A coastguard service watches coasts and shipping from patrol vessels that have a small deck and no catapult or net. It needs a twin-boom, fixed-wing reconnaissance UAV that rises and lands vertically, patrols on its wing, and sends back day and thermal pictures. The crew stow it in pieces, rig it on deck with hand tools, and roll it by hand. It works in rain and salt air. The camera must see all round and straight down. One outside switch must stop all propulsion, and nobody may reach any propulsion battery while it can drive a motor.

The maker is a light-aircraft and drone builder with its own machining, sheet-metal, joinery, printing and electronics shops. Suppliers offer castings, composites, mouldings, extrusions, forgings and standard parts.

| Need | Target or limit |
|---|---|
| Volume | 20 a year |
| Wingspan | 4.2 m, ±20 mm, to fit the hangar cradle |
| Height | 1.4 m at most, under the hangar door |
| Longest stowed piece | 2.5 m |
| Dry mass with camera | 32 kg |
| Take-off mass | 40 kg |
| Payload, camera included | 5 kg |
| Patrol | 3 h at 25 m/s |
| Hover in one flight | 3 min |
| Peak lift in hover | 1.3 times weight |
| Flight load | 3 g |
| Touch-down | 0.7 m/s sink |
| Electric propulsion, if any | 44 V nominal, for the chargers aboard |
| Weather | 0 to 40 °C, rain, salt spray |
| Rigging | two people, 20 min |
| Cost | €40,000 for parts and labour each; €50,000 for all tooling |

**Design reasoning**

**1. What sizes the aircraft**

At 40 kg the weight is 392 N. Three cases set the structure: 3 g on the wing, full lift at the rotors, and a 0.7 m/s touch-down. The 3 h patrol sets the energy.

**2. Two kinds of propulsion**

With a lift-to-drag ratio of 10 and 65% propeller efficiency, patrol takes 39 N × 25 m/s / 0.65 = 1.5 kW. Three hours is 4.5 kWh, or about 27 kg of batteries at 166 Wh/kg. Tilting rotors on batteries therefore lose. A 70 cm³, 4 kW petrol twin with a pusher propeller does the patrol, and four fixed electric rotors do only the hover.

- The rotors are 686 mm across, driven directly. At 5,900 rpm each gives an estimated 164 N.
- Hover draws an estimated 160 A at 44 V. At 85% efficiency and 4,700 rpm that is 3 N m a motor, against 3 rated and 6 peak.
- Two 22.2 V, 12 Ah packs in series make the 44 V. 80% of 12 Ah at 160 A lasts 3.6 min.

**3. Rotors, pusher and tail round one balance point**

The booms stand 1,336 mm apart. The rotor tips clear the pod by over 160 mm, and the pusher clears each boom by 341 mm and the ground by 128 mm with the undercarriage unloaded, or an estimated 55 mm at touch-down. The rotors stand at y 420 and 1,700, so their middle is at 1,060. The dry balance point is estimated at 1,044. The packs sit in the nose against the engine at the back, and the tank's middle is at 1,001, so a full tank moves the balance by only 6 mm.

Twin fins with a tailplane need three moving surfaces. An inverted V needs two and ties the boom ends together. At 45° its radome tops out at 444 + 668 + 28 + 105 = 1,245 mm.

**4. A wing that fits the cradle and the locker**

A one-piece 4.2 m wing can't be stowed in 2.5 m. It splits into a 1,440 mm centre and two outer wings, each 1,640 mm with its joiner. The chord is 300 mm, tapering to 160, for 1.07 m². At 25 m/s that asks for a lift coefficient of 0.96, which leaves a thin stall margin. More chord would add skin and core mass. So the autopilot starts the lift rotors when the airspeed falls to 23.5 m/s, where the coefficient is 1.09 against an estimated 1.2 at the stall. It holds the bank to 15° on the wing, where a level turn at that speed asks for 1.13; at 25° the wing would stall. It turns home when the packs are down to 6.4 Ah: 90 s of landing at 160 A takes 4 Ah, and 20% stays in.

Bending goes into 7075-T6 tubes that step down outward: 34.9, 28.6, 19.05 and 12.7 mm. At the pod bolts, half the lift acts 863 mm out: 3 × 196 N × 0.863 m = 507 N m, over 1,677 mm³ = 302 MPa. The other tubes see 240 to 270 MPa. Yield is about 460. Peak rotor lift gives only 2 × 164 N × 0.588 m = 193 N m.

Skins of 0.8 mm lie on hollowed foam cores.

**5. Booms that stay straight under the rotors**

Each boom's upper skin has two 211 mm controller openings, so the shell makes a poor beam. A 31.75 mm square aluminium tube with a 1.2 mm wall carries the load, and its flats seat and clock the motor mounts. The rear rotor stands 575 mm behind its bolts: 164 N × 575 mm / 1,439 mm³ = 66 MPa, with about 7 mm of bend.

**6. Hanging the pod**

Two aluminium yokes take the centre wing's four M6 bolts and pass the load to the sides of two 9 mm plywood frames. Plywood frames, floor and sill stiffen a 1.5 mm skin. A sealed bulkhead parts the 8 litre tank from the electrics.

**7. Landing on a deck**

One sprung bow replaces two damped legs and their pivots. It is 9.53 mm 7075-T6. At 42 kg and 0.7 m/s each wheel sees about 580 N: × 440 mm / 708 mm³ = 360 MPa at the bolt holes. A 6.35 mm plate would reach about 660 MPa. Its legs sweep aft, to an axle at y 1,225. Swept forward to 1,155, they would leave the balance point only about 21 mm ahead of the axle with both packs and the canopy off.

The nose carries 73 N at rest. At touch-down it brings 1.8 J, and its weight adds 1.8 J over the strut's 24 mm. A spring of 2 mm wire works from 49 to 287 N and takes 4.0 J. One of 1.6 mm wire with a 14 mm stroke would take 0.9 J, and the strut would hit its stop.

**8. Moving surfaces and camera**

- Ailerons and ruddervators share one 800 × 52 mm design. At 35 m/s each needs 750 Pa × 0.0416 m² × 52 mm × 0.5 = 0.8 N m. The servo gives 1.07 N m rated and 3.2 peak, through equal 28 mm arms.
- Nose steering, with the tyre's 20 mm width as the lever, needs 73 N × 0.8 × 20 mm = 1.2 N m to turn on the spot. That is a short load, well under the 3.2 N m peak, so it takes the same servo.
- The camera ball has direct motors of 0.25 N m in pan and 0.12 in tilt. Taking 1.3 kg to 90°/s in 0.1 s needs about 0.06 N m. A slip ring allows endless pan, and tilt runs from 20° up to 90° down.

**9. Stopping everything**

One pole of the outside switch opens the contactor's control circuit; the other cuts the engine's supply. An arming plug passes through the canopy, which can't slide off until the plug is pulled. The plug also fits with the canopy off, so a plunger switch on the latch beam lies in series with it. A peg in the seated canopy presses it, in a 7 mm slot that keeps fingers out.

**10. Shells at 20 a year**

Carbon sandwich would be lighter, but 14 shells an aircraft at an assumed 5 h of lay-up each is 70 h. Injection moulds would break the tooling limit. PC-ABS sheet formed on single-sided moulds needs less labour and tooling, and costs mass.

**Making**

- Pod, canopy, wing and boom shells: thermoformed, then routed; pod halves, rear deck and booms have draft.
- Tail skins: constant section, so flat sheet bent hot.
- Frames, ribs and webs: laser-cut plywood with tenons and notches.
- Fairings, servo frames and covers, turret shells: PA12 powder, with no tools.
- Yokes, gear plate and bow: laser-cut aluminium; the bow is bent at nine thicknesses' radius.
- Hard ribs, motor mounts and fork: milled. Hubs, bushes and sleeves: turned.
- Scoops: 5052 sheet, bent and welded.
- Tank: rotomoulded HDPE.
- Bought: engine, motors, propellers, servos, packs, radios, cameras, bearings, tyres.

**Cables and hoses**

- Lift current runs through a 250 A fuse, contactor and bus bars. Connectors under the wing mate as the bolts go in.
- A closed duct carries the harness over the tank. The leads to the engine and the fuel probe leave it through a potted opening and run on through the fuel bay. There a chafed core could light leaked petrol, so each lead is a cable in a nitrile sheath. The sheath runs unbroken from the electrics to the probe's moulded head, or past the firewall.
- Petrol passes the firewall through a metal union. Spark leads stay behind it.

**Assembly and service**

1. Bond frames and floor round the strapped tank and duct; add yokes and firewall.
2. Fit the nose leg, close the pod, then fit the main gear.
3. Fit engine, scoops, turret and avionics tray.
4. Build wings, booms and tail round their tubes.
5. Bolt on centre wing and booms, slide on the tail and outer wings, then fit packs, canopy and arming plug.

Rigging takes 20 screws, the canopy's two included. Each wing or tail servo comes out on a cover with two screws, and the engine's electrics come off from behind.

**Check**

- Volume: not shown; every process suits 20 a year, but the shops' hours for 20 aircraft are to be worked out.
- Span: met, 4,204 mm over the tip ribs.
- Height: met, 1,245 mm.
- Stowed piece: met, 2,275 mm for a boom with its front rotor in line.
- Dry mass: missed, estimated 36.2 kg. This is the price of sheet shells and metal tubes. Carbon tubes and sandwich shells must take out 4.2 kg, which leaves 8 kg for fuel and more payload; their saving and their price, with the 70 h of lay-up, are to be worked out. Glass fibre must replace carbon over the radar altimeter and the satellite receiver, which carbon would blind, and part it from aluminium, which it would corrode in salt air.
- Take-off mass: missed with a full tank, 42 kg. At 40 kg there is room for 3.8 kg of fuel.
- Payload: missed within 40 kg; 5 kg leaves almost no fuel.
- Patrol: to be tested, with the stall margin. 3.8 kg allows 1.27 kg/h.
- Hover: to be tested; estimated 3.6 min at 40 kg, with no margin in the motors. The front pair carries 52% of the weight and needs about 3.1 N m a motor against 3 rated. Its heating at 40 °C must be worked out, or stronger motors fitted, before release.
- Peak lift: to be tested; held level, with the front pair at full lift, 636 N less 7% for the booms is 1.51 times weight, or 1.43 at 42 kg.
- 3 g: met in the aluminium spar tubes by calculation; carbon tubes need their own, and the joints are to be tested.
- Touch-down: to be tested by dropping. By calculation the nose spring takes 4.0 J and the nose brings 3.6 J, which leaves little for a harder landing.
- 44 V: met, 2 × 22.2 V = 44.4 V nominal.
- Weather: to be tested. That includes the heat of the generator's diodes with all loads at peak. The 7075 tubes, wing pins, nose strut and fork, and the steel nose spring, are drawn bare and need a finish against salt.
- Rigging time: to be tested.
- Rolling by hand: to be tested on deck, with the servo linked to the nose wheel.
- Pictures: day and thermal cameras and a video radio are fitted; the link is to be tested.
- Camera view: straight down met; all round missed in part, because the nose leg, the whip antennas, the main bow and the pusher cross the view. Is it enough for the buyer that a change of heading clears the target?
- Stop switch and battery access: to be tested on the finished circuit.
- Cost: not costed. Parts and labour must be added up against €40,000, and all tooling against €50,000, before release. Laser-cut plywood and printed nylon serve it; the lighter shells and tubes work against it.

One handling weakness remains. With both packs and the canopy off, the balance point is an estimated 88 mm ahead of the main axle, and about 70 mm before the outer wings are on. It lies about 430 mm up, so the aircraft then tips back on a deck that heels about 9°. Packs are therefore changed one at a time, and a strap in the kit ties the nose leg down to the deck during rigging and whenever both packs are out.

The model below doesn't have the lighter shells and tubes, the salt-proof finishes or the nose leg's strap yet. Its release waits for these, the lower mass, the buyer's answer on the view, and the sums and tests still open above.

design.py (build123d, millimetres) builds the pieces and their assembly, and ends with product, the parts list, where each made piece names the folder of its shop programs. Its other words: bodies: what moves as one, the first standing still; joins: how the copies of a body hold; joints: a tree, each at 0 in the pose drawn; stops: copies that meet at the end of a range; loops: pins that close a linkage; rolls: how it runs on the floor; springs: their two ends; cables: drawn only; order: each copy with the way it comes from, and how far; show: about six seconds of the product at work; along: threaded on before the wire is fixed; yearly: how many are made in a year; spec: the ratings, loads, sizes and flows of such a product; drives: what moves each axis; tools: tool points with their payload; balances: it walks, flies, swims or balances. Part 1 of 6:

FILE: design.py
"""Twin-boom vertical take-off reconnaissance UAV. x: toward the port wing, y: aft from the nose, z: up."""

from collections import defaultdict
from functools import cache
from math import asin, atan, ceil, cos, degrees, hypot, pi, radians, sin, sqrt, tan

from build123d import *


# ---------------------------------------------------------------- sizes
GLUE, BOND, RIM = 0.2, 0.1, 0.08  # play in a glued seat; bond line under a skin; how far a shell's rim stops short of its parting
DRAFT = tan(radians(3))
PLY, THIN_PLY = 4, 3
CLEAR = {2.9: 3.2, 3: 3.4, 3.5: 3.8, 4: 4.5, 5: 5.5, 6: 6.6, 8: 8.4}  # clearance holes
PILOT = {2.9: 2.2, 3.5: 2.6}  # holes for tapping screws
PITCH = {3: 0.5, 4: 0.7, 5: 0.8, 6: 1, 8: 1.25}

POD_WALL, POD_AXIS, SEAM = 1.5, 365, 426
POD_START, CANOPY_END, POD_END = 4, 876, 1230
POD = [  # y, half width, bottom, top, fullness above and below the axis
    (0, 0, 365, 365, 2, 2), (10, 27, 338, 392, 2, 2), (40, 58, 311, 422, 2.1, 2.2), (100, 95, 284, 458, 2.2, 2.4),
    (180, 124, 262, 487, 2.3, 2.6), (300, 148, 247, 510, 2.4, 2.8), (450, 160, 239, 521, 2.5, 3), (620, 162, 237, 525, 2.7, 3),
    (780, 158, 239, 525, 2.8, 3), (900, 152, 245, 521, 2.8, 3), (1050, 141, 256, 515, 3, 3), (1150, 129, 270, 512, 3, 3),
    (1260, 112, 289, 508, 3, 3), (1480, 76, 328, 500, 3, 3)]
SHOULDER = [(0, 0), (450, 60), (640, 98), (760, 121), (900, 131), (1100, 131)]  # y, half width of the flat that meets the wing
DECK = [(850, 494), (1140, 494), (1260, 486), (1400, 472)]  # y, top of the rear deck
INLET_Y, INLET_W, INLET_FLOOR, INLET_END = (120, 178), (32, 48), 462, 215
INLET_LIP = (10, 5)  # length and depth of the lip under the inlet's front edge
VENT_X, VENT_Y, VENT_BULGE = (-126, -121), (562, 648), (4, 15)
BEACON, BLADE_AERIAL = (553, 72), (767, 90)  # y, degrees round the section
WHIPS = {"Long whip": (362, -82, 146), "Short whip": (293, -82, 106), "Nose whip": (88, -76, 88)}  # y, degrees, length
GROUND_SOCKET, KILL_SWITCH = (211, -3), (131, -9)
LATCH_X, LATCH_Y, LATCH_SEAT, LATCH_TOP = 92, 856, 496, 517
CANOPY_SWITCH, CANOPY_SWITCH_AT, SWITCH_TIP, PEG_W, PEG_SLOT = (20, 10, 6.4), (-66, 860.5), 6.5, 4, 7  # the tip of the pressed plunger is measured from the switch's middle
ARMING, ARMING_SIZE = (54, 798), (24, 13)
PITOT_D, PITOT_Y = 7.9, (-119, 30)
MASTER_SWITCH, TANK_VENT, FUEL_COUPLING, DECK_SCREWS_Y, DECK_SCREWS_AT = (735, -42), (1150, -54), (1180, 8), (884, 1147), 73
WEIR, WEEP_D, INLET_WEEP, VENT_WEEP, VENT_FLOOR = 10, 5, 208, 652, 464  # rain is held back in the inlet and the vent, and let out sideways

# Inside the pod
NOSE_FRAME, BATTERY_FRAME, BAY_FRAME, CANOPY_FRAME, FIREWALL, FIREWALL_T, WING_FRAME_T = 190, 270, 540, 866, 1222, 8, 9
FLOOR_Z, FLOOR_W, TENON_W, FLOOR_HOLES = 287, 176, 60, (810, 975)
FLOOR_TOP = FLOOR_Z + PLY
STRINGER_X, STRINGER_H, STRINGER_TENON = (FLOOR_W + PLY) / 2, 24, (270, 12)
HOOK_W, HOOK_T, HOOK_PLAY, HOOK_NOTCH, HOOK_CATCH, CROSS_BAR = 24, 7, 0.6, 178, 8, (170, 200)
SILL_Y, SILL_W, RAIL_Y, RAIL_W, GASKET, GASKET_GAP = 49, 22, (56, 862), 20, (5, 3), 2  # the foam gasket is squeezed by a third
SIDE_HOOKS_Y, SIDE_HOOK_IN, SIDE_HOOK, CANOPY_SLIDE = (400, 630), 14, (-7, 3, 13), 12  # a hook's front, throat and toe
RAIL_Z = SEAM + GASKET_GAP
LONGERON_W, LONGERON_T, LONGERON_LEAD = 8, 6, 1
KEEL_STRAP, KEEL_STRAPS, STRAP_R = (24, 1), ((195, 577), (753, 1221)), 200  # lap strips behind the seams, and the radius of their bends
LOOM_HOLE, BAY_DRAIN = (94, 322), (882, 6)
TANK, TANK_Y, TANK_R, TANK_WALL, TANK_PLAY = (236, 252, 150), 1000.7, 25, 2.5, 4
FILLER, FILLER_D, NECK_H, BARB_Z, BARBS = (64, 1085), 25, 6, 6, {"feed": 0, "vent": 7, "fill": -7}
PROBE, PROBE_D, TANK_PAD, TANK_PAD_Z = (-65, 1000), 16, (160, 50, 7), 345
TANK_TOP, TANK_STRAPS, STRAP_W, FUEL_BORE = FLOOR_TOP + TANK[2], (912, 1045), 25, 3
DUCT_W, DUCT_Z, DUCT_WALL, SEAT_SOCKET = 88, (443.5, 461.5), 1.5, (84, 36, 20)
YOKE_Z, YOKE_BOLT, YOKE_KNEE = (462, 480), (107, 456), 84  # the ends droop from the knee to the bolts, over the frames' sides
LIFT_PACK, LIFT_PACK_Y, PACK_PLUG, PACK_SOCKET, PACK_SOCKET_Z = (72, 185, 58), 293, (56, 22, 22), (42, 22, 18), 44
BACKUP_PACK, BACKUP_AT, BACKUP_SHELF = (35, 105, 34), (-85, 686), 40
TRAY_W, TRAY_Y, TRAY_T, STANDOFF = 210, (440, 856), 2, 60
TRAY_POSTS = [(s * x, y) for s in (-1, 1) for x, y in ((78, 450), (78, 552), (78, 748), (48, 840))]
TRAY_Z = FLOOR_TOP + STANDOFF
TRAY_TOP = TRAY_Z + TRAY_T
BUS, BUS_X, BUS_Y, BUS_PITCH, BUS_LIFT, BUS_COVER = (16, 68, 3.04), 78, 806, 24, 4.7, (21, 92, 25)
BOARD, BOARD_HOLES, BOARD_Y, BOARD_LIFT = (124, 100, 1.6), (114, 90), 734, 8
BOARD_PLUGS = {"regulator": (-54, -16), "contactor": (-43, -44), "autopilot": (-31, -44), "command": (1, -44), "video": (24.5, -44), "beacon": (45.5, -44),
               "payload": (54, -12), "generator": (-46.5, 44), "backup": (-24.5, 44), "ground": (0, 44), "signals": (14, 44), "switch": (37, 44), "ignition": (47, 44)}
AUTOPILOT, AUTOPILOT_Y, AUTOPILOT_FEET = (64, 96, 28), 595, (44, 76)
DAMPER, ISOLATOR = 15, 20
BOXES = {  # bought electronics: size, pitch of the two screws along the length, place on the deck or wall that carries it
    "Command radio": ((40, 64, 16), 50, (-72, 496)), "Video radio": ((44, 72, 18), 56, (72, 498)),
    "Payload computer": ((62, 84, 30), 66, (0, 488)), "Servo regulator": ((38, 56, 16), 44, (-72, 595)),
    "Satellite receiver": ((40, 56, 14), 44, (72, 595)), "Radar altimeter": ((40, 70, 16), 56, (0, 440)),
    "Lift fuse": ((32, 84, 26), 66, (84, 682)), "Lift contactor": ((64, 60, 30), 44, (0, 822)), "Header tank": ((44, 64, 52), 44, (0, 408))}
EARED = {  # bought units that come off from the side they stand on: size, screw, place
    "Airspeed sensor": ((20, 32, 12), 2.9, (-42, 140)), "Engine controller": ((40, 70, 26), 4, (76, 410)),
    "Fuel pump": ((34, 52, 32), 4, (-76, 356)), "Rectifier": ((48, 52, 28), 4, (-76, 436))}
EAR, NUT_PLATE_T = (16, 12, 2), 8

# Wing
SPAN, CENTRE_HALF, ROOT_CHORD, TIP_CHORD, TIP_SWEEP = 4200, 720, 300, 160, 65
WING_Y, WING_Z, WING_WALL, TAIL_WALL = 878, 510, 0.8, 1
WING_FOIL = (0.14, 0.03)  # thickness and camber, as parts of the chord
SPAR_AT, REAR_SPAR_AT = (99, 8), (187, 7.8)  # from the root's leading edge
SPAR, JOINER, TIP_SPAR, OUTER_SPAR, REAR_SPAR = (34.925, 2.1), (28.575, 1.7), (19.05, 1.5), (12.7, 0.9), (12.7, 1.4)
JOINER_X, TIP_SPAR_X, OUTER_SPAR_X, SPAR_BUSH_L = (470, 1178), (1120, 1600), (1542, 1940), 60  # each tube stands in a bush in the last
SLEEVE_L, SLEEVE_X, JOINER_PLAY, JOINER_PLUG, LOCK_X = 40, 466, 0.1, (8, 30, 10), (480, 492)  # the plug's nose, spigot and bore
WING_PIN_D, WING_PIN_BAR, WING_PIN_X, WING_PIN_PLAY, PIN_SOCKET = 10, 11.112, (678, 798), 0.05, 50
END_RIB, OUTER_RIBS = 718, {"A": 720.2, "D": 1183, "G": 2017, "H": 2098}
CORE_END, CORE_WAY, CORE_R, LEAD_WAY = 0.98, 43, 6.35, (142, 14)  # foam cores: where they end on the chord, and their cable ways
CELL, CELL_WEB, CELL_ROOF, CELL_CHORD = (280, 40), 6, 3, (0.035, 0.89)  # the cores are hollowed from below in cells of this size at most
LOOM_SLOT = (148, 46, 20)  # middle, length and height of the cable way through the ribs
MATING_Z, PLUG_TOP, BOOM_PLUG_W, CARRIER_T, CONNECTOR_L = 496, 522.5, 28, 3, 12  # the connectors under the wing meet as it is bolted on
HARD_T, HARD_SPAN = 12.7, (46, 263)
WING_BOLTS_Y, BOLT_SEATS, LUG_SEAT, POD_BOLT_X, BOOM_BOLT_X = (65, 247), (22, 9), -3.5, 80, 30
WING_FRAMES = [WING_Y + y + HARD_T / 2 for y in WING_BOLTS_Y]
LUG_TOP, LUG_THREAD = WING_Z + LUG_SEAT, 15

# Ailerons and ruddervators are one design; sizes from the hinge
FLAP_L, FLAP_CHORD, FLAP_TUBE, FLAP_SKIN, FLAP_RIBS = 800, 52, (15.875, 0.7), 0.8, (-398, 398)
FLAP_WEDGE = degrees(asin(FLAP_TUBE[0] / 2 / FLAP_CHORD))
AILERON_X, AILERON_RISE, AILERON_LINK, TAIL_LINK = 1600, 4, -200, 20
HORN_T, HORN_TANG, TANG_HOLE = 3.04, 7.3, 8
WEB_Y, SHROUD_Y, BRACKET_T, PLUG_FLANGE, PIN_D = -10, -5, 6, 0.8, 4
BAY_L, CRADLE_X, CRADLE_W = FLAP_L + 2 * (1 + BRACKET_T), 135, 10
ROD_L, ARM_L, ARM_T, BALL_OUT, BALL_STUD_L = 79, 28, 3, 6, 8
SERVO_CASE, SERVO_EARS, SERVO_HOLES, SERVO_AXIS, SERVO_DOWN, SERVO_REACH = (40.4, 20), 54.5, (49.5, 10), 10.1, 26.7, 16.6
SERVO_MID = SERVO_AXIS - SERVO_CASE[0] / 2
HATCH_X, HATCH_Y, HATCH_SCREWS, FRAME_FOOT, SERVO_POST, LEAD_Y = (-47, 7), (-99, -30), [(-31, -93.8), (-31, -36)], -7, 9.4, -97.5

# Booms
BOOM_X, BOOM_Z, BOOM_WALL, CONE_Y, CONE_WALL = 668, 444, 1.2, 2300, 1.5
BOOM = [  # y, half width, bottom, top, fullness above and below the parting
    (288, 7, 439, 448, 2.2, 2.2), (298, 17, 433, 454, 2.6, 2.5), (325, 30, 423, 461, 3.6, 3), (372, 43, 412, 466, 5, 4),
    (420, 47, 407, 466, 6, 4), (470, 47, 405, 466, 6, 5), (540, 47, 402, 475, 6, 5), (590, 47, 401, 478, 6, 5),
    (1520, 47, 401, 478, 6, 5), (1580, 47, 403, 475, 6, 5), (1650, 47, 406, 466, 6, 5), (1700, 46, 409, 466, 6, 4),
    (1750, 43, 414, 466, 5.5, 3.8), (1840, 37, 416, 471, 4.2, 3.2), (1940, 34, 416, 475, 3.4, 3), (2320, 34, 416, 475, 3.4, 3),
    (2500, 31, 418, 473, 2.7, 2.6), (2570, 24, 424, 467, 2.3, 2.3), (2600, 15, 432, 458, 2.1, 2.1), (2612, 5, 440, 448, 2, 2)]
BOOM_PARALLEL = [BOOM[k][0] for k in (7, 8, 14)]
BACKBONE, BACKBONE_WALL, BACKBONE_R, BACKBONE_Z, BACKBONE_Y = 31.75, 1.2, 2, 440, (392, 2352)
BACKBONE_TOP = BACKBONE_Z + BACKBONE / 2
ROTOR_Y, ROTOR_D, ROTOR_PITCH, ROTOR_HUB, ROTOR_BOLTS = (420, 1700), 686, 235, (30, 10), 22
ROTOR_BLADE = [(8, 20), (40, 34), (80, 56), (115, 63), (170, 57), (240, 44), (305, 30), (334, 20), (ROTOR_D / 2, 10)]  # radius, chord
ROTOR_CLAMP_T, ROTORS_PARKED = 2.28, {1: (3, 6), -1: (-2, 0)}
MOTOR_D, MOTOR_H, MOTOR_Z, MOUNT_D, MOUNT_BOLT, MOUNT_CHANNEL = 80, 32, 467, 64, 11, 2
MOTOR_BOLTS = [(25 * cos(radians(a)), 25 * sin(radians(a))) for a in (28, 152, 208, 332)]
PLATE, PLATE_Y, PLATE_TOP, PLATE_SCREWS = (62, 210, 1.9), (715, 1390), 478, (50, 200)
ESC, ESC_SHIFT, ESC_RING, ESC_RING_Y, FORMER_T = (44, 80, 18), 55, 34, 17, 8
BOOM_STRAP, BOOM_STRAP_Y, SPACER_PEG = (14, 0.8), (340, 372, 420, 1650, 1700, 1750, 1795, 1840, 1890, 1940, 2299), (6, 975)
REAR_FORMERS, LOOM_X, LOOM_D, CONE_BOLT_Y, CRUSH_D = (1960, 2296), 23.5, 8, 2330, 8
CONE_GRIP = 38  # between the head and the lock nut of a tail bolt
BOOM_DRAIN, BOOM_DRAINS_Y = 6, (600, *PLATE_Y, 1050, 1505)  # one in each bay that the plate formers part
SADDLE_W, SADDLE_Y = 84, (884, 1168)
BOOM_CONNECTOR = (BOOM_PLUG_W, 50, MATING_Z - BACKBONE_TOP - CARRIER_T)

# Tail
TAIL_Y, TAIL_CHORD, TAIL_FOIL, TAIL_ANGLE, APEX_STUB, SPIGOT = 2322, 228, (0.13, 0), 45, 60, 14
TAIL_L = BOOM_X / cos(radians(TAIL_ANGLE))
APEX_Z, CONE_STUB = BOOM_Z + BOOM_X * tan(radians(TAIL_ANGLE)), TAIL_L - BAY_L - APEX_STUB
TAIL_SPAR, TAIL_SPAR_Y, TAIL_SOCKET, TAIL_RIBS, TAIL_LOOMS = (15.875, 0.9), 60, 42, (-390, -130, 130, 390), (35, 86)
RADOME_Y, RADOME_Z, RADOME_SIZE = 118, 28, (37, 62)
RADOME = [(0, 1), (25, 0.98), (50, 0.94), (70, 0.88), (86, 0.75), (97, 0.55), (103, 0.32), (105, 0.16)]  # height, part of the base's size

# Engine
CRANK_Z, SHIELD_T, ENGINE_BOLTS, ENGINE_PLATE = 408, 0.38, (70, 80), 5
ENGINE_Y = FIREWALL + FIREWALL_T + SHIELD_T + ISOLATOR
CYLINDER_Y, FIN_SIZE, HEAD_X, HUB_Y = 86, 72, 148, 200  # from the engine's mounting face
THROTTLE_AT, SCOOP_SCREWS = (40, 85, -68), [(138, -22), (138, 22)]
SCOOP_X, SCOOP_MOUTH, SCOOP_T, HOOD_X, HOOD_SKIRT, HOOD_R = (48, 127), -83, 1.21, 182, 22, 2
SCOOP_BACK, SCOOP_THROAT = (20, 83, 64), (-30, 55, 20)  # y, z and radius of each strip's underside
PUSHER_D, PUSHER_PITCH, PUSHER_HUB, PUSHER_BOLTS = 560, 300, (42, 20), 29
PUSHER_WASHER_T, PUSHER_PARKED = 3.04, 3
PUSHER_BLADE = [(13, 24), (50, 32), (95, 42), (140, 44), (200, 37), (250, 26), (273, 17), (PUSHER_D / 2, 9)]
FIREWALL_HOLES, GROMMET_D, FUEL_UNION, TEE_NUT = [(76, 338), (0, 466)], 16, (-28, 338), (15, 1.1, 5.3, 8)  # flange, its thickness, barrel, height

# Undercarriage
BOW_T, BOW_R, BOW_ANGLE, BOW_FLAT, BOW_TOP, BOW_OUT = 9.53, 86, 22, 87, 270, 462
BOW_Y, BOW_W, AXLE_Y, TAB_W, BOW_BOLTS = 1190, 60, 1225, 44, (80, 30)
GEAR_PLATE_Z, GEAR_PLATE_W, GEAR_PLATE_T, GEAR_TENON, GEAR_SPACER_D = 304, 124, 6.35, 104, 14
BEARING_PRESS = 0.014
MAIN_WHEEL = dict(tyre=(100, 30), rim=(54, 26), bearing=(8, 22, 7), stand=5)
NOSE_WHEEL = dict(tyre=(66, 20), rim=(38, 19), bearing=(5, 16, 5), stand=3.5)
STRUT_Y, STRUT_D, STRUT_Z, JOURNAL_D, STRUT_BORE, STROKE, STOP_PIN_Z = 170, 19.05, (122, 346), 12, 122, 24, 137
PISTON_Z, SPRING_D, SPRING_WIRE, SPRING_COILS, SPRING_FREE = (71, 165), 11, 2, 22, 84
BLOCK, BLOCK_Z, BLOCK_BOLTS, BUSH_D, TILLER_T = (44, 32, 45.3), 290, (30, 28), 14, 9.53
FORK_IN, FORK_LEG, FORK_W, FORK_CROWN, FORK_TOE, FORK_RAKE = 26, 3.5, 18, (37, 52), 8, 10
FORK_PIN = sum(FORK_CROWN) / 2
NOSE_DECK_TOP = STRUT_Z[1] - SERVO_REACH

# Turret
TURRET_Y, TURRET_Z, BALL_R, BALL_WALL, BELLY_HOLE = 665, 186, 82, 2, 172
BARREL_X, CHEEK_X, CAP_Y, FACE_Y, DISC_Z = 50, 51.5, 34, 70, 92
PAN_MOTOR, TILT_MOTOR = (63, 24, 30), (46, 19, 24)  # diameter, height, bolt circle
TURRET_FEET, TURRET_PLATE_T, TILT_BEARING, TRUNNION_D, HOUSING_D = (140, 130), 2.28, (12, 21, 5), 14.5, 24
CAP_SCREWS, CHEEK_SCREWS = [(x, z) for x in (-20, 20) for z in (-62, 62)], (59, 36)
CAMERAS = {"Daylight": (-11, (50, 90, 60), -10, 40, (-20, 20)), "Thermal": (27, (24, 50, 30), 0, 26, (-12, 12))}  # x, size, y, window, screws; they balance the ball
SHELF_Z, GYRO = -30, (22, 30, 10)

X, Y, Z = Vector(1, 0, 0), Vector(0, 1, 0), Vector(0, 0, 1)
CUT, KEEP = Mode.SUBTRACT, Mode.INTERSECT
SIDES = {1: "Port", -1: "Starboard"}


# ---------------------------------------------------------------- modelling helpers
def block(xs, ys, zs, mode=Mode.ADD):
    """A box between limits, in the open builder."""
    (x0, x1), (y0, y1), (z0, z1) = sorted(xs), sorted(ys), sorted(zs)
    add(Solid.make_box(x1 - x0, y1 - y0, z1 - z0, Plane((x0, y0, z0))), mode=mode)


def barrel(d, start, way, length, mode=Mode.ADD):
    """A cylinder from a point along a direction, in the open builder."""
    add(Solid.make_cylinder(d / 2, length, Plane(Vector(start), z_dir=way)), mode=mode)


def bore(d, start, way, length):
    barrel(d, start, way, length, CUT)


def holes(d, places):
    """Round holes in the open sketch."""
    with Locations(*places):
        Circle(d / 2, mode=CUT)


def window(xs, ys, r=0, mode=CUT):
    """A rectangle between limits, in the open sketch."""
    with Locations((sum(xs) / 2, sum(ys) / 2)):
        size = abs(xs[1] - xs[0]), abs(ys[1] - ys[0])
        RectangleRounded(*size, r, mode=mode) if r else Rectangle(*size, mode=mode)


def about(width, middle=0):
    return middle - width / 2, middle + width / 2


def grid(pitch, at=(0, 0)):
    return [(x, y) for x in about(pitch[0], at[0]) for y in about(pitch[1], at[1])]


def circle(d, count=4):
    return [(d / 2 * cos(a), d / 2 * sin(a)) for a in (pi * (2 * k + 1) / count for k in range(count))]


def steps(a, b, count):
    return [a + (b - a) * k / count for k in range(count + 1)]


def ring(*runs):
    """A closed wire: each run of three points or more is a spline, and lines join the runs."""
    runs = [[Vector(p) for p in run] for run in runs]
    edges = []
    for run, after in zip(runs, runs[1:] + runs[:1]):
        if len(run) > 2:
            edges.append(Edge.make_spline(run, parameters=list(range(len(run)))))
        if (after[0] - run[-1]).length > 1e-6:
            edges.append(Edge.make_line(run[-1], after[0]))
    return Wire(edges)


def outline(*runs):
    """The face inside such a wire, looking up."""
    face = Face(ring(*runs))
    return face if face.normal_at().Z > 0 else -face


def polygon(points):
    return outline(*[[p] for p in points])


def flat(sketch, thickness):
    with BuildPart() as piece:
        extrude(sketch.sketch, thickness, dir=Z)
    return piece.part


def turned(profile):
    """A piece revolved about z from (radius, z) points."""
    with BuildPart() as piece:
        revolve(Plane.XZ * polygon(profile), Axis.Z)
    return piece.part


def tube(size, length):
    with BuildSketch() as section:
        Circle(size[0] / 2)
        Circle(size[0] / 2 - size[1], mode=CUT)
    return flat(section, length)


def mirrored(shape, plane=Plane.YZ):
    with BuildPart() as piece:
        add(shape.mirror(plane))
    return piece.part


def band(run, size):
    """A strip about x = 0 whose middle follows (y, z) points, rolled at each of them."""
    with BuildPart() as strip:
        with BuildSketch(Plane.YZ):
            with BuildLine():
                FilletPolyline(*run, radius=STRAP_R)
            trace(line_width=size[1])
        extrude(amount=size[0] / 2, both=True)
    return strip.part


def axis(at, way, x=None):
    """The place whose z runs along way."""
    return Plane(Vector(at), x_dir=x, z_dir=way).location


def spot(place, x=0, y=0, z=0):
    return (place * Pos(x, y, z)).position


def aim(place, way):
    return spot(place, *way) - place.position


# ---------------------------------------------------------------- faired surfaces
def blend(rows, y, scale=float):
    """The row at y, on curves through the given rows that never overshoot them."""
    ys, y = [scale(r[0]) for r in rows], scale(y)
    k = max(0, min(len(rows) - 2, sum(s <= y for s in ys) - 1))
    h, t = ys[k + 1] - ys[k], (y - ys[k]) / (ys[k + 1] - ys[k])
    out = []
    for i in range(1, len(rows[0])):
        rates = [(rows[j + 1][i] - rows[j][i]) / (ys[j + 1] - ys[j]) for j in (max(k - 1, 0), k, min(k + 1, len(rows) - 2))]
        p, q = (2 * a * b / (a + b) if a * b > 0 else 0 for a, b in zip(rates, rates[1:]))
        out.append((1 - t) ** 2 * ((1 + 2 * t) * rows[k][i] + t * h * p) + t * t * ((3 - 2 * t) * rows[k + 1][i] + (t - 1) * h * q))
    return out


def oval(w, h, n, t):
    """A point of a superellipse, t degrees round from its side."""
    c, s = cos(radians(t)), sin(radians(t))
    r = (abs(c) ** n + abs(s) ** n) ** (-1 / n)
    return w * r * c, h * r * s


def hull(y, t):
    w, bottom, top, above, below = blend(POD, y, sqrt)
    if t >= 0:
        x, z = oval(w, top - POD_AXIS, above, t)
    else:
        x, z = oval(w, POD_AXIS - bottom, below, t)
        z += x * DRAFT * sin(radians(t)) ** 2
    return Vector(x, y, POD_AXIS + z)


def canopy(y, t):
    """The hull's top, squared up toward the wing."""
    p, (w, _, top, _, _) = hull(y, t), blend(POD, y, sqrt)
    x, z, wide, high = p.X, p.Z - POD_AXIS, max(blend(SHOULDER, y)[0], w / 4), top - POD_AXIS
    extra = max(((abs(x) / wide) ** 8 + (abs(z) / high) ** 8) ** (-1 / 8) - 1, 0)
    grow = 1 + extra ** 3 / (extra ** 2 + 0.04 ** 2)
    return Vector(x * grow, y, POD_AXIS + z * grow)


def deck(y, t):
    w = level(hull, y, SEAM).X
    x, z = oval(w, blend(DECK, y)[0] - SEAM, 3.5, t)
    return Vector(x * (1 - 2 * DRAFT * z / w), y, SEAM + z)


def boom_top(y, t):
    w, _, top, n, _ = blend(BOOM, y)
    x, z = oval(w, top - BOOM_Z, n, t)
    return Vector(x * (1 - DRAFT * z / w), y, z)


def boom_bottom(y, t):
    """Drawn upside down, as it is formed."""
    w, bottom, _, _, n = blend(BOOM, y)
    x, z = oval(w, BOOM_Z - bottom, n, t)
    return Vector(x * (1 - DRAFT * z / w), y, z)


def normal(surface, y, t):
    return (surface(y + 0.05, t) - surface(y - 0.05, t)).cross(surface(y, t + 0.05) - surface(y, t - 0.05)).normalized()


def under(surface, y, t, depth=0):
    """The point of the section at y that lies depth under the surface."""
    if not depth:
        return surface(y, t)
    n = normal(surface, y, t)
    return surface(y, t) - Vector(n.X, 0, n.Z) * (depth / (1 - n.Y ** 2))


def angle_at(surface, y, z, depth=0):
    low, high = -90, 90
    for _ in range(24):
        t = (low + high) / 2
        low, high = (t, high) if under(surface, y, t, depth).Z < z else (low, t)
    return t


@cache
def level(surface, y, z, depth=0):
    return under(surface, y, angle_at(surface, y, z, depth), depth)


def faired(surface, stations, angles, depth, skirt):
    """The solid that lies depth under a surface, with a drafted skirt beyond its parting."""
    sections = []
    for y in stations:
        run = [under(surface, y, t, depth) for t in angles]
        out = (run[-1] - run[0]).normalized() * (skirt.length * DRAFT)
        sections.append(ring(run, [run[-1] + skirt + out], [run[0] + skirt - out]))
    return Solid.make_loft(sections)


@cache
def hull_body(depth=0):
    return faired(hull, [2.5 + (1470 - 2.5) * s ** 1.7 for s in steps(0, 1, 32)], steps(-90, 90, 20), depth, -X * (15 if depth else 3))


@cache
def canopy_body(depth=0):
    return faired(canopy, [16 + 1084 * s ** 1.5 for s in steps(0, 1, 30)], steps(0, 180, 48), depth, -Z * (15 if depth else 3))


@cache
def deck_body(depth=0):
    return faired(deck, steps(CANOPY_END - 20, POD_END + 130, 12), steps(0, 180, 24), depth, -Z * (15 if depth else 3))


@cache
def boom_body(surface, depth=0):
    """Nose, parallel middle, taper and parallel tail."""
    tip, (front, back, tail) = BOOM[0][0] + depth, BOOM_PARALLEL
    lengths = [tip + (front - tip) * s ** 1.6 for s in steps(0, 1, 28)], (front, back), steps(back, tail, 34), (tail, CONE_Y + 20)
    nose, *rest = (faired(surface, stations, steps(0, 180, 24), depth, -Z * (15 if depth else 3)) for stations in lengths)
    return nose.fuse(*rest).solid()


def boom_section(y, depth):
    """The two runs of a whole boom section, from and to the parting."""
    top, bottom = ([under(s, y, t, depth) for t in steps(0, 180, 24)] for s in (boom_top, boom_bottom))
    ends = [Vector(top[0].X, y, 0), Vector(top[-1].X, y, 0)]
    return [ends[0], *top[1:-1], ends[1]], [ends[1], *(Vector(p.X, y, -p.Z) for p in bottom[-2:0:-1]), ends[0]]


def skin_place(surface, at, side=1):
    """A fitting's place on a surface, z outward."""
    p, n = surface(*at), normal(surface, *at)
    n = Vector(side * n.X, n.Y, n.Z)
    return axis((side * p.X, p.Y, p.Z), n, Y.cross(n))


def foil_point(chord, shape, u, side):
    thick = 5 * shape[0] * (0.2969 * sqrt(u) - 0.126 * u - 0.3516 * u ** 2 + 0.2843 * u ** 3 - 0.1036 * u ** 4)
    camber = shape[1] * (u * (0.8 - u) / 0.16 if u < 0.4 else (1 - u) * (0.2 + u) / 0.36)
    return Vector(chord * u, chord * (camber + side * thick))


def foil(chord, shape, side, out=0, end=1):
    """One side of a four-digit aerofoil (the inside of its skin) from nose to end, moved out along its normal."""
    points = []
    for u in (end * s * s for s in steps(0, 1, 20)):
        way = (foil_point(chord, shape, u + 1e-5, side) - foil_point(chord, shape, max(u - 1e-5, 0), side)).normalized()
        points.append(foil_point(chord, shape, u, side) + (Vector(-way.Y, way.X) * side if u else -X) * out)
    return points


def foil_face(chord, shape, out, end):
    return outline(foil(chord, shape, 1, out, end)[::-1], foil(chord, shape, -1, out, end))


def station(x):
    """Leading edge and chord of the outer wing."""
    part = (x - CENTRE_HALF) / (SPAN / 2 - CENTRE_HALF)
    return TIP_SWEEP * part, ROOT_CHORD + (TIP_CHORD - ROOT_CHORD) * part


def ruled(stations, section):
    """A solid between two (x, leading edge, chord) stations; section gives the runs of a chord."""
    return Solid.make_loft([ring(*[[(x, nose + p.X, p.Y) for p in run] for run in section(chord)]) for x, nose, chord in stations], ruled=True)


def foil_skin(stations, shape, side, wall):
    def section(chord):
        inner, outer = foil(chord, shape, side), foil(chord, shape, side, wall)
        for run, k in ((inner, 0), (inner, -1), (outer, 0)):
            run[k] = Vector(run[k].X, side * RIM)
        return outer, [inner[-1] + Vector(0.65, 0.65 * side) * wall], [inner[-1] + X * (1.45 * wall)], inner[::-1]
    return ruled(stations, section)


def foil_body(stations, shape, out, end=0.9):
    return ruled(stations, lambda chord: (foil(chord, shape, 1, out, end)[::-1], foil(chord, shape, -1, out, end)))


CENTRE = [(x, 0, ROOT_CHORD) for x in (-CENTRE_HALF, CENTRE_HALF)]
OUTER = [(x, *station(x)) for x in (CENTRE_HALF + 2 * RIM, SPAN / 2)]
PANEL = [(x, 0, TAIL_CHORD) for x in about(BAY_L)]
TAIL_HINGE = Pos(0, TAIL_CHORD - FLAP_CHORD, 0)
HINGE_SWEEP = degrees(atan((ROOT_CHORD - TIP_CHORD - TIP_SWEEP) / (SPAN / 2 - CENTRE_HALF)))


def aileron_hinge(side=1):
    """The middle of the hinge, in the wing's frame."""
    return Pos(side * AILERON_X, sum(station(AILERON_X)) - FLAP_CHORD, AILERON_RISE) * Rot(Z=-side * HINGE_SWEEP) * Rot(X=-degrees(atan(AILERON_RISE / FLAP_CHORD)))


AILERON_SERVO, TAIL_SERVO = aileron_hinge() * Pos(AILERON_LINK, 0, 0), TAIL_HINGE * Pos(TAIL_LINK, 0, 0)
FITTINGS = {"Beacon": skin_place(canopy, BEACON), "Blade antenna": skin_place(canopy, BLADE_AERIAL),
            "Ground socket": skin_place(hull, GROUND_SOCKET, -1), "Kill switch": skin_place(hull, KILL_SWITCH, -1),
            "Master switch": skin_place(hull, MASTER_SWITCH), "Vent nipple": skin_place(hull, TANK_VENT) * Pos(0, 0, BOND), "Fuel coupling": skin_place(hull, FUEL_COUPLING),
            **{name: skin_place(hull, at[:2]) for name, at in WHIPS.items()}}
PORT_FITTINGS, STARBOARD_FITTINGS = (*WHIPS, "Master switch", "Vent nipple", "Fuel coupling"), ("Ground socket", "Kill switch")
DECK_SCREWS = [skin_place(deck, (y, DECK_SCREWS_AT), side) for y in DECK_SCREWS_Y for side in SIDES]
WEEPS = [skin_place(canopy, (y, angle_at(canopy, y, z + WEEP_D / 2, POD_WALL)), side) for y, z, side in ((INLET_WEEP, INLET_FLOOR, 1), (VENT_WEEP, VENT_FLOOR - 1, -1))]
TERMINALS = about(4.4)
STUDS = {**dict.fromkeys(FITTINGS, 6), "Ground socket": 12, "Fuel coupling": 12}


# ---------------------------------------------------------------- pod shells
def trimmed(body, xs, ys, zs):
    with BuildPart() as shell:
        add(body(0))
        add(body(POD_WALL), mode=CUT)
        block(xs, ys, zs, KEEP)
    return shell.part


def fitting_holes(*names):
    for name in names:
        bore(STUDS[name] + 0.5, spot(FITTINGS[name], z=3), aim(FITTINGS[name], -Z), 8)


def belly_cuts():
    with BuildSketch() as cuts:
        with Locations((0, TURRET_Y)):
            Circle(BELLY_HOLE / 2)
        with Locations((0, STRUT_Y)):
            Circle(STRUT_D / 2 + 2.5)
        with Locations(*grid(BOW_BOLTS, (0, BOW_Y))):
            Circle(GEAR_SPACER_D / 2 + 1)
        with Locations((0, BAY_DRAIN[0])):  # the fuel bay's lowest point
            Circle(BAY_DRAIN[1] / 2)
    return cuts.sketch


@cache
def hull_half():
    with BuildPart() as half:
        add(trimmed(hull_body, (RIM, 200), (POD_START, POD_END), (200, SEAM - RIM)))
        extrude(belly_cuts(), POD_AXIS - 40, dir=Z, mode=CUT)
    return half.part


def make_port_pod_half():
    with BuildPart() as half:
        add(hull_half())
        fitting_holes(*PORT_FITTINGS)
    return half.part


def make_starboard_pod_half():
    with BuildPart() as half:
        add(hull_half().mirror(Plane.YZ))
        fitting_holes(*STARBOARD_FITTINGS)
    return half.part


def keel(y):
    """The height of a keel strap's underside, which its edges set."""
    return under(hull, y, degrees(asin(KEEL_STRAP[0] / 2 / hull(y, 0).X)) - 90, POD_WALL + BOND).Z


def keel_run(k):
    return [(y, keel(y) + KEEL_STRAP[1] / 2) for y in steps(*KEEL_STRAPS[k], 9)]


def make_front_keel_strap():
    """Laps the seam of the pod's halves."""
    return band(keel_run(0), KEEL_STRAP)


def make_rear_keel_strap():
    with BuildPart() as strap:
        add(band(keel_run(1), KEEL_STRAP))
        bore(BAY_DRAIN[1], (0, BAY_DRAIN[0], FLOOR_Z), -Z, 60)
    return strap.part


def canopy_cuts():
    with BuildSketch() as cuts:
        add(polygon([(s * INLET_W[k] / 2, INLET_Y[k]) for s, k in ((-1, 0), (1, 0), (1, 1), (-1, 1))]))
        with BuildLine():
            for bulge in VENT_BULGE:
                ThreePointArc((VENT_X[0], VENT_Y[0]), (sum(VENT_X) / 2 + bulge, sum(VENT_Y) / 2), (VENT_X[1], VENT_Y[1]))
        make_face()
        fillet(cuts.vertices(), 2)
        window(about(ARMING_SIZE[0] + 2, ARMING[0]), about(ARMING_SIZE[1] + 2, ARMING[1]), 2, Mode.ADD)
        with Locations((-LATCH_X, LATCH_Y), (LATCH_X, LATCH_Y)):
            Circle(6.5)
    return cuts.sketch


def make_canopy():
    with BuildPart() as cover:
        add(trimmed(canopy_body, about(400), (0, CANOPY_END), (SEAM + RIM, 600)))
        extrude(canopy_cuts(), 600, dir=Z, mode=CUT)
        fitting_holes("Beacon", "Blade antenna")
        for place in WEEPS:
            bore(WEEP_D - 1, spot(place, z=3), aim(place, -Z), 8)
    return cover.part


def wing_seat_cuts(y):
    """Ways for the four lugs and the cables; y is the wing's leading edge."""
    with BuildSketch() as cuts:
        with Locations(*[(x, y + at) for x in about(2 * POD_BOLT_X) for at in WING_BOLTS_Y]):
            Circle(10)
        window(about(140), about(LOOM_SLOT[1] + 4, y + LOOM_SLOT[0]), 8, Mode.ADD)
    return cuts.sketch


def make_rear_deck():
    with BuildPart() as cover:
        add(trimmed(deck_body, about(400), (CANOPY_END + 3 * RIM, POD_END), (SEAM + RIM, 600)))
        extrude(wing_seat_cuts(WING_Y), 600, dir=Z, mode=CUT)
        deck_screw_holes(CLEAR[2.9])
    return cover.part


def deck_screw_holes(d):
    for place in DECK_SCREWS:
        bore(d, spot(place, z=3), aim(place, -Z), 20)


def deck_cleat(ys):
    """Takes two of the rear deck's screws."""
    with BuildPart() as cleat:
        block(about(112), ys, (480, 500))
        add(deck_body(POD_WALL + BOND / 2), mode=KEEP)
        block(about(60), ys, (480, 486), CUT)
        deck_screw_holes(PILOT[2.9])
    return cleat.part


def make_front_deck_cleat():
    return deck_cleat((CANOPY_FRAME + PLY, DECK_SCREWS_Y[0] + 7))


def make_rear_deck_cleat():
    return deck_cleat((WING_FRAMES[1] + WING_FRAME_T, DECK_SCREWS_Y[1] + 7))


def make_nose_inlet():
    """The sunken ramp of the cooling inlet, with the hook that holds the canopy's nose down."""
    front, back, top, tip = INLET_Y[0] - 8, HOOK_NOTCH - 2, SEAM - PLY - GLUE, HOOK_NOTCH + HOOK_CATCH
    with BuildSketch(Plane.YZ) as hook:
        add(polygon([(back - HOOK_T, top - HOOK_T), (tip, top - HOOK_T), (tip, top - 2), (tip - 4, top), (back, top), (back, INLET_FLOOR - 2), (back - HOOK_T, INLET_FLOOR - 2)]))
    with BuildPart() as inlet:
        block(about(INLET_W[1] + 8), (front, INLET_END), (INLET_FLOOR - 2, 520))
        block(about(INLET_W[1] + 8), (front, front + INLET_LIP[0]), (INLET_FLOOR - INLET_LIP[1], INLET_FLOOR))  # lip
        block((0, 120), about(WEEP_D + 4, INLET_WEEP), (INLET_FLOOR - 2, INLET_FLOOR + WEEP_D + 2))  # gutter
        add(canopy_body(POD_WALL + BOND), mode=KEEP)
        block(about(INLET_W[1]), (INLET_Y[0] - 10, INLET_END - 2), (INLET_FLOOR, 520), CUT)
        block(about(INLET_W[1]), (INLET_END - 2, INLET_END), (INLET_FLOOR + WEIR, 520), CUT)
        block((0, 120), about(WEEP_D, INLET_WEEP), (INLET_FLOOR, INLET_FLOOR + WEEP_D), CUT)
        block(about(INLET_W[1] + 8), about(30, back - HOOK_T / 2), (INLET_FLOOR - 6, INLET_FLOOR))
        extrude(hook.sketch, HOOK_W / 2, both=True)
    return inlet.part


def make_inlet_filter():
    with BuildSketch() as pad:
        add(outline([(x, level_top(x, INLET_Y[1] + 1) - INLET_FLOOR) for x in steps(*about(INLET_W[1]), 6)], [(INLET_W[1] / 2, 0)], [(-INLET_W[1] / 2, 0)]))
    return flat(pad, 10)


def level_top(x, y):
    """The height of the canopy's inside near its centre line."""
    w, _, top, n, _ = blend(POD, y, sqrt)
    return POD_AXIS + (top - POD_AXIS) * (1 - abs(x / w) ** n) ** (1 / n) - POD_WALL - 2 * GLUE


def make_vent_trough():
    """Catches rain under the crescent outlet and leads it to a weep hole; the air comes in over a weir at its rear."""
    inboard, (front, back) = VENT_X[1] + 22, (VENT_Y[0] - 4, VENT_Y[1] + 10)
    with BuildPart() as trough:
        block((-160, inboard), (front, back), (VENT_FLOOR - 2, 520))
        add(canopy_body(POD_WALL + BOND), mode=KEEP)
        block((-160, inboard - 2), (front + 3, back - 3), (VENT_FLOOR, 520), CUT)
        block((-160, inboard - 2), (back - 3, back), (VENT_FLOOR + WEIR, 520), CUT)
    return trough.part


def make_canopy_bow():
    with BuildPart() as bow:
        block(about(2 * LATCH_X + 22), about(16, LATCH_Y), (LATCH_SEAT, 540))
        add(canopy_body(POD_WALL + BOND), mode=KEEP)
        block(about(2 * LATCH_X - 24), about(16, LATCH_Y), (LATCH_SEAT, LATCH_TOP - 4), CUT)
        block(about(PEG_W, CANOPY_SWITCH_AT[0]), (LATCH_Y - 8, CANOPY_SWITCH_AT[1] - SWITCH_TIP), (LATCH_SEAT + 1, LATCH_TOP - 3))  # presses the canopy switch
        for x in about(2 * LATCH_X):
            barrel(12, (x, LATCH_Y, LATCH_SEAT), Z, LATCH_TOP - LATCH_SEAT)
            bore(CLEAR[4], (x, LATCH_Y, LATCH_SEAT), Z, 30)
            bore(12, (x, LATCH_Y, LATCH_TOP), Z, 10)
    return bow.part


def make_latch_beam():
    """Carries the canopy's two inserts, the arming socket and the canopy switch."""
    with BuildPart() as beam:
        block(about(2 * LATCH_X + 20), (LATCH_Y - 9, CANOPY_FRAME), (LATCH_SEAT - 14, LATCH_SEAT))
        block(about(2 * LATCH_X - 20), (LATCH_Y - 6, CANOPY_FRAME - 3), (LATCH_SEAT - 14, LATCH_SEAT - 3), CUT)
        block(about(ARMING_SIZE[0] + 10, ARMING[0]), (ARMING[1] - 12, LATCH_Y - 8), (LATCH_SEAT - 8, LATCH_SEAT))
        block(about(ARMING_SIZE[0] + GLUE, ARMING[0]), about(ARMING_SIZE[1] + GLUE, ARMING[1]), (LATCH_SEAT - 8, LATCH_SEAT), CUT)
        block(about(TENON_W), (CANOPY_FRAME, CANOPY_FRAME + PLY), (LATCH_SEAT - 10, LATCH_SEAT - 4))
        for x in about(PEG_SLOT + 3, CANOPY_SWITCH_AT[0]):  # cheeks that keep fingers off the canopy switch
            block(about(3, x), (LATCH_Y - 9, LATCH_Y - 1), (LATCH_SEAT - 1, LATCH_SEAT + 7))
        for x in about(2 * LATCH_X):
            bore(5, (x, LATCH_Y, LATCH_SEAT), -Z, 14)
    return beam.part


def make_pitot_bush():
    r, spigot = 4, 11.8
    return turned([(r, 0), (7, 0), (12, 1.7), (15.8, 3.4), (15.8, POD_START - RIM), (spigot, POD_START - RIM), (spigot, 13.5), (spigot - 0.5, 14), (r, 14)])


# ---------------------------------------------------------------- pod frames, drawn in x and z
def frame_face(y, thickness, top=None, gap=BOND, bond=BOND):
    """The pod's inside at the narrower face of a frame: up to the sill, or on under the canopy or deck."""
    y, depth = min((y, y + thickness), key=lambda s: hull(s, 0).X), POD_WALL + bond
    side = [under(hull, y, t, depth) for t in steps(-90, angle_at(hull, y, SEAM - (1 if top else PLY), depth), 16)]
    side = [(max(p.X, 0) if k else 0, p.Z) for k, p in enumerate(side)]
    runs = [[(-x, z) for x, z in side[::-1]], side]
    if top:
        angles = steps(22.5, 157.5, 36) if top is canopy else steps(1, 179, 32)
        runs.append([(p.X, p.Z) for p in (under(top, y, t, POD_WALL + gap) for t in angles)])
    return outline(*runs)


def mortise(z, thickness, width=TENON_W, x=0):
    window(about(width + GLUE, x), (z - GLUE / 2, z + thickness + GLUE / 2))


def keel_notch(y, thickness, limber=0):
    """For the keel strap; over it, a limber lets spilt fuel run to the drain."""
    window(about(KEEL_STRAP[0] + 2 * GLUE), (200, max(keel(y), keel(y + thickness)) + KEEL_STRAP[1] + GLUE + limber))


def longeron_notches(y):
    """Their mouths are flared."""
    edge, half = level(hull, y + WING_FRAME_T, SEAM - RIM, POD_WALL + GLUE).X, (LONGERON_T + GLUE) / 2
    side = [(edge - LONGERON_W - BOND, half), (edge - 1.5 * LONGERON_LEAD, half), (edge + 1.5 * LONGERON_LEAD, half + 2.5 * LONGERON_LEAD)]
    for s in SIDES:
        add(polygon([(s * x, SEAM - LONGERON_T / 2 + up * z) for up in (1, -1) for x, z in side[::up]]), mode=CUT)


def box_screws(name):
    _, pitch, (x, y) = BOXES[name]
    return [(s, y) for s in about(pitch, x)] if name == "Radar altimeter" else [(x, s) for s in about(pitch, y)]


def ear_screws(name, at=None):
    size, _, place = EARED[name]
    x, y = at or place
    return [(x, s) for s in about(size[1] + EAR[1], y)]


BLOCK_SCREWS = grid(BLOCK_BOLTS, (0, BLOCK_Z + BLOCK[2] / 2))
YOKE_BOLTS = [(x, YOKE_BOLT[1]) for x in about(2 * YOKE_BOLT[0])]
ENGINE_MOUNTS = grid(ENGINE_BOLTS, (0, CRANK_Z))
FIREWALL_UNITS, NOSE_TENONS = ("Engine controller", "Fuel pump", "Rectifier"), (-55, 55)
UNIT_SCREWS = [p for name in FIREWALL_UNITS for p in ear_screws(name)]


def make_nose_frame():
    with BuildSketch() as frame:
        add(frame_face(NOSE_FRAME, PLY))
        mortise(FLOOR_Z, PLY)
        for x in NOSE_TENONS:
            mortise(NOSE_DECK_TOP - PLY, PLY, 30, x)
        window(about(150), (POD_AXIS - 8, SEAM - PLY - 20), 16)
        holes(18, [(s * LOOM_HOLE[0], LOOM_HOLE[1]) for s in SIDES])
        holes(CLEAR[4], BLOCK_SCREWS)
    return flat(frame, PLY)


def make_battery_frame():
    with BuildSketch() as frame:
        add(frame_face(BATTERY_FRAME, PLY))
        window(about(400), (FLOOR_Z, SEAM))
        keel_notch(BATTERY_FRAME, PLY)
    return flat(frame, PLY)


def stringer_mortises():
    for s in SIDES:
        mortise(*STRINGER_TENON, PLY, s * STRINGER_X)


def make_floor_stringer():
    """Drawn in y and z; two of them carry the turret and the tray to the frames."""
    with BuildSketch() as stringer:
        window((BAY_FRAME + PLY, CANOPY_FRAME), (FLOOR_TOP - STRINGER_H, FLOOR_TOP), mode=Mode.ADD)
        window((BAY_FRAME, CANOPY_FRAME + PLY), (STRINGER_TENON[0], sum(STRINGER_TENON)), mode=Mode.ADD)
    return flat(stringer, PLY)


def make_bay_frame():
    with BuildSketch() as way:
        add(polygon([(s * x, z) for s in (1, -1) for x, z in ((100, FLOOR_Z), (136, FLOOR_Z + 26), (136, SEAM + 20))[::s]]))
        fillet(way.vertices(), 12)
    with BuildSketch() as frame:
        add(frame_face(BAY_FRAME, PLY))
        add(way.sketch, mode=CUT)
        stringer_mortises()
        keel_notch(BAY_FRAME, PLY)
    return flat(frame, PLY)


def make_canopy_frame():
    """The bulkhead between the electrics and the fuel bay; whatever passes it is bonded in."""
    with BuildSketch() as frame:
        add(frame_face(CANOPY_FRAME, PLY, canopy, gap=GASKET_GAP))
        mortise(FLOOR_Z, PLY, FLOOR_W)
        mortise(DUCT_Z[0], DUCT_Z[1] - DUCT_Z[0], DUCT_W)
        mortise(LATCH_SEAT - 10, 6)
        stringer_mortises()
        keel_notch(CANOPY_FRAME, PLY)
    return flat(frame, PLY)


def make_bulkhead_seal():
    """Closes the gap between the bulkhead and the canopy; drawn unsqueezed."""
    depth = POD_WALL + GASKET_GAP
    inner, outer = ([(p.X, p.Z) for p in (under(canopy, CANOPY_FRAME + PLY, t, d) for t in steps(22.5, 157.5, 36))] for d in (depth, depth - GASKET[1]))
    with BuildSketch() as seal:
        add(outline(inner, outer[::-1]))
    return flat(seal, PLY)


def make_front_wing_frame():
    with BuildSketch() as frame:
        add(frame_face(WING_FRAMES[0], WING_FRAME_T, deck))
        window(about(TANK[0] + 2 * TANK_PLAY), (FLOOR_Z, TANK_TOP + TANK_PLAY), TANK_R)
        window(about(DUCT_W + GLUE), (TANK_TOP, DUCT_Z[1] + GLUE / 2))
        holes(CLEAR[5], YOKE_BOLTS)
        keel_notch(WING_FRAMES[0], WING_FRAME_T, 5)
        longeron_notches(WING_FRAMES[0])
    return flat(frame, WING_FRAME_T)


def make_rear_wing_frame():
    with BuildSketch() as frame:
        add(frame_face(WING_FRAMES[1], WING_FRAME_T, deck, bond=BOND / 5))
        window(about(184), (TANK_PAD_Z + TANK_PAD[1] / 2 + 4, YOKE_Z[0] - 3), 12)
        keel_notch(WING_FRAMES[1], WING_FRAME_T, 5)
        longeron_notches(WING_FRAMES[1])
        mortise(FLOOR_Z, 0.7 * WING_FRAME_T)  # the narrowest slot that the beam cuts; the floor lies on its lower side
        mortise(GEAR_PLATE_Z, GEAR_PLATE_T, GEAR_TENON)
        holes(CLEAR[5], YOKE_BOLTS)
    return flat(frame, WING_FRAME_T)


def firewall_holes(unit_hole):
    holes(CLEAR[6], [*ENGINE_MOUNTS, FUEL_UNION])
    holes(GROMMET_D, FIREWALL_HOLES)
    holes(CLEAR[3], box_screws("Header tank"))
    holes(unit_hole, UNIT_SCREWS)


def make_firewall():
    with BuildSketch() as frame:
        add(frame_face(FIREWALL, FIREWALL_T, deck))
        mortise(GEAR_PLATE_Z, GEAR_PLATE_T, GEAR_TENON)
        firewall_holes(TEE_NUT[2] + 0.1)
    return flat(frame, FIREWALL_T)


SHIELD_W, SHIELD_Z, SHIELD_R = 200, (GEAR_PLATE_Z + 10, YOKE_Z[1]), 30

def make_heat_shield():
    with BuildSketch() as shield:
        window(about(SHIELD_W), SHIELD_Z, SHIELD_R, Mode.ADD)
        firewall_holes(CLEAR[4])
    return flat(shield, SHIELD_T)


def make_wing_yoke():
    depth = YOKE_Z[1] - YOKE_Z[0]
    with BuildSketch() as yoke:
        window(about(2 * YOKE_KNEE), YOKE_Z, mode=Mode.ADD)
        for knee, bolt in zip(about(2 * YOKE_KNEE), YOKE_BOLTS):
            arm = Vector(bolt) - Vector(knee, sum(YOKE_Z) / 2)
            SlotCenterPoint(Vector(bolt) - arm / 2, bolt, depth)
        for x in about(2 * POD_BOLT_X):
            window(about(HARD_T, x), (YOKE_Z[0], LUG_TOP), mode=Mode.ADD)
    with BuildPart() as piece:
        extrude(yoke.sketch, HARD_T)
        for x, z in YOKE_BOLTS:
            bore(CLEAR[5], (x, z, 0), Z, HARD_T)
        lug_threads(POD_BOLT_X)
    return piece.part


def lug_threads(x):
    for s in SIDES:
        bore(6, (s * x, LUG_TOP, HARD_T / 2), -Y, LUG_THREAD)
        bore(6 - PITCH[6], (s * x, LUG_TOP, HARD_T / 2), -Y, LUG_THREAD + 3)


# ---------------------------------------------------------------- decks, drawn in x and y
def make_floor():
    with BuildSketch() as floor:
        window(about(FLOOR_W), (NOSE_FRAME + PLY, WING_FRAMES[1] - 30), mode=Mode.ADD)
        window(about(2 * TENON_W), (TANK_Y, WING_FRAMES[1]), mode=Mode.ADD)
        window(about(TENON_W), (NOSE_FRAME, WING_FRAMES[1] + WING_FRAME_T), mode=Mode.ADD)
        holes(PAN_MOTOR[0] + 10, [(0, TURRET_Y)])
        holes(CLEAR[4], grid(TURRET_FEET, (0, TURRET_Y)) + TRAY_POSTS)
        holes(CLEAR[3], box_screws("Radar altimeter"))
        holes(70, [(0, y) for y in FLOOR_HOLES])
    return flat(floor, PLY)


def plan_edge(ys, z, depth, surface=hull):
    return [(level(surface, y, z, depth).X, y) for y in ys]


def across(run):
    return run, [(-x, y) for x, y in run[::-1]]


def seam_ring(surface, z, ys, outer, inner):
    """In plan, the strip between two distances from the skin at a height, open aft."""
    stations = [ys[0] + (ys[1] - ys[0]) * s * s for s in steps(0, 1, 28)]
    edge = [Vector(*p) for p in plan_edge(stations, z, POD_WALL + BOND, surface)]
    inward = [-(b - a).normalized().cross(Z) for a, b in zip([edge[0], *edge], edge[1:])] + [-X]
    (port, starboard), inside = (across([tuple(p + n * d)[:2] for p, n in zip(edge, inward)]) for d in (outer, inner))
    return outline(starboard, port, *[run[::-1] for run in inside])


def side_hooks():
    return [(s * (level(canopy, y, RAIL_Z + THIN_PLY, POD_WALL + BOND).X - SIDE_HOOK_IN), y) for s in SIDES for y in SIDE_HOOKS_Y]


def make_sill():
    with BuildSketch() as sill:
        add(seam_ring(hull, SEAM - RIM, (SILL_Y, CANOPY_FRAME), 0, SILL_W))
        window(about(2 * level(hull, CROSS_BAR[0], SEAM).X - SILL_W / 2), CROSS_BAR, mode=Mode.ADD)
        half = HOOK_W / 2 + HOOK_PLAY
        add(polygon([(s * x, y) for s in (1, -1) for x, y in ((half + 3, CROSS_BAR[0] - 1), (half, CROSS_BAR[0] + 2), (half, HOOK_NOTCH))[::s]]), mode=CUT)
        for x, y in side_hooks():
            window(about(THIN_PLY + HOOK_PLAY, x), (y + SIDE_HOOK[0] - CANOPY_SLIDE - 1, y + SIDE_HOOK[1] + HOOK_PLAY))
    return flat(sill, PLY)


def make_longeron():
    """Carries the sill's line on from the bulkhead to the firewall, and stiffens the upper edge of a pod half."""
    edge = plan_edge(steps(CANOPY_FRAME + PLY + BOND, FIREWALL - BOND, 16), SEAM - RIM, POD_WALL + GLUE)
    with BuildPart() as longeron:
        extrude(outline(edge, [(x - LONGERON_W, y) for x, y in edge[::-1]]), LONGERON_T)
        ends = longeron.edges().filter_by(Axis.Z).group_by(Axis.Y)
        chamfer([end.sort_by(Axis.X)[0] for end in ends], LONGERON_LEAD)
    return longeron.part


def make_canopy_rail():
    """Stiffens the canopy's edge, and carries its gasket and hooks."""
    with BuildSketch() as rail:
        add(seam_ring(canopy, RAIL_Z + THIN_PLY, RAIL_Y, 0, RAIL_W))
        for x, y in side_hooks():
            window(about(THIN_PLY + GLUE, x), (y + SIDE_HOOK[0] - BOND, y + SIDE_HOOK[2] + BOND))
    return flat(rail, THIN_PLY)
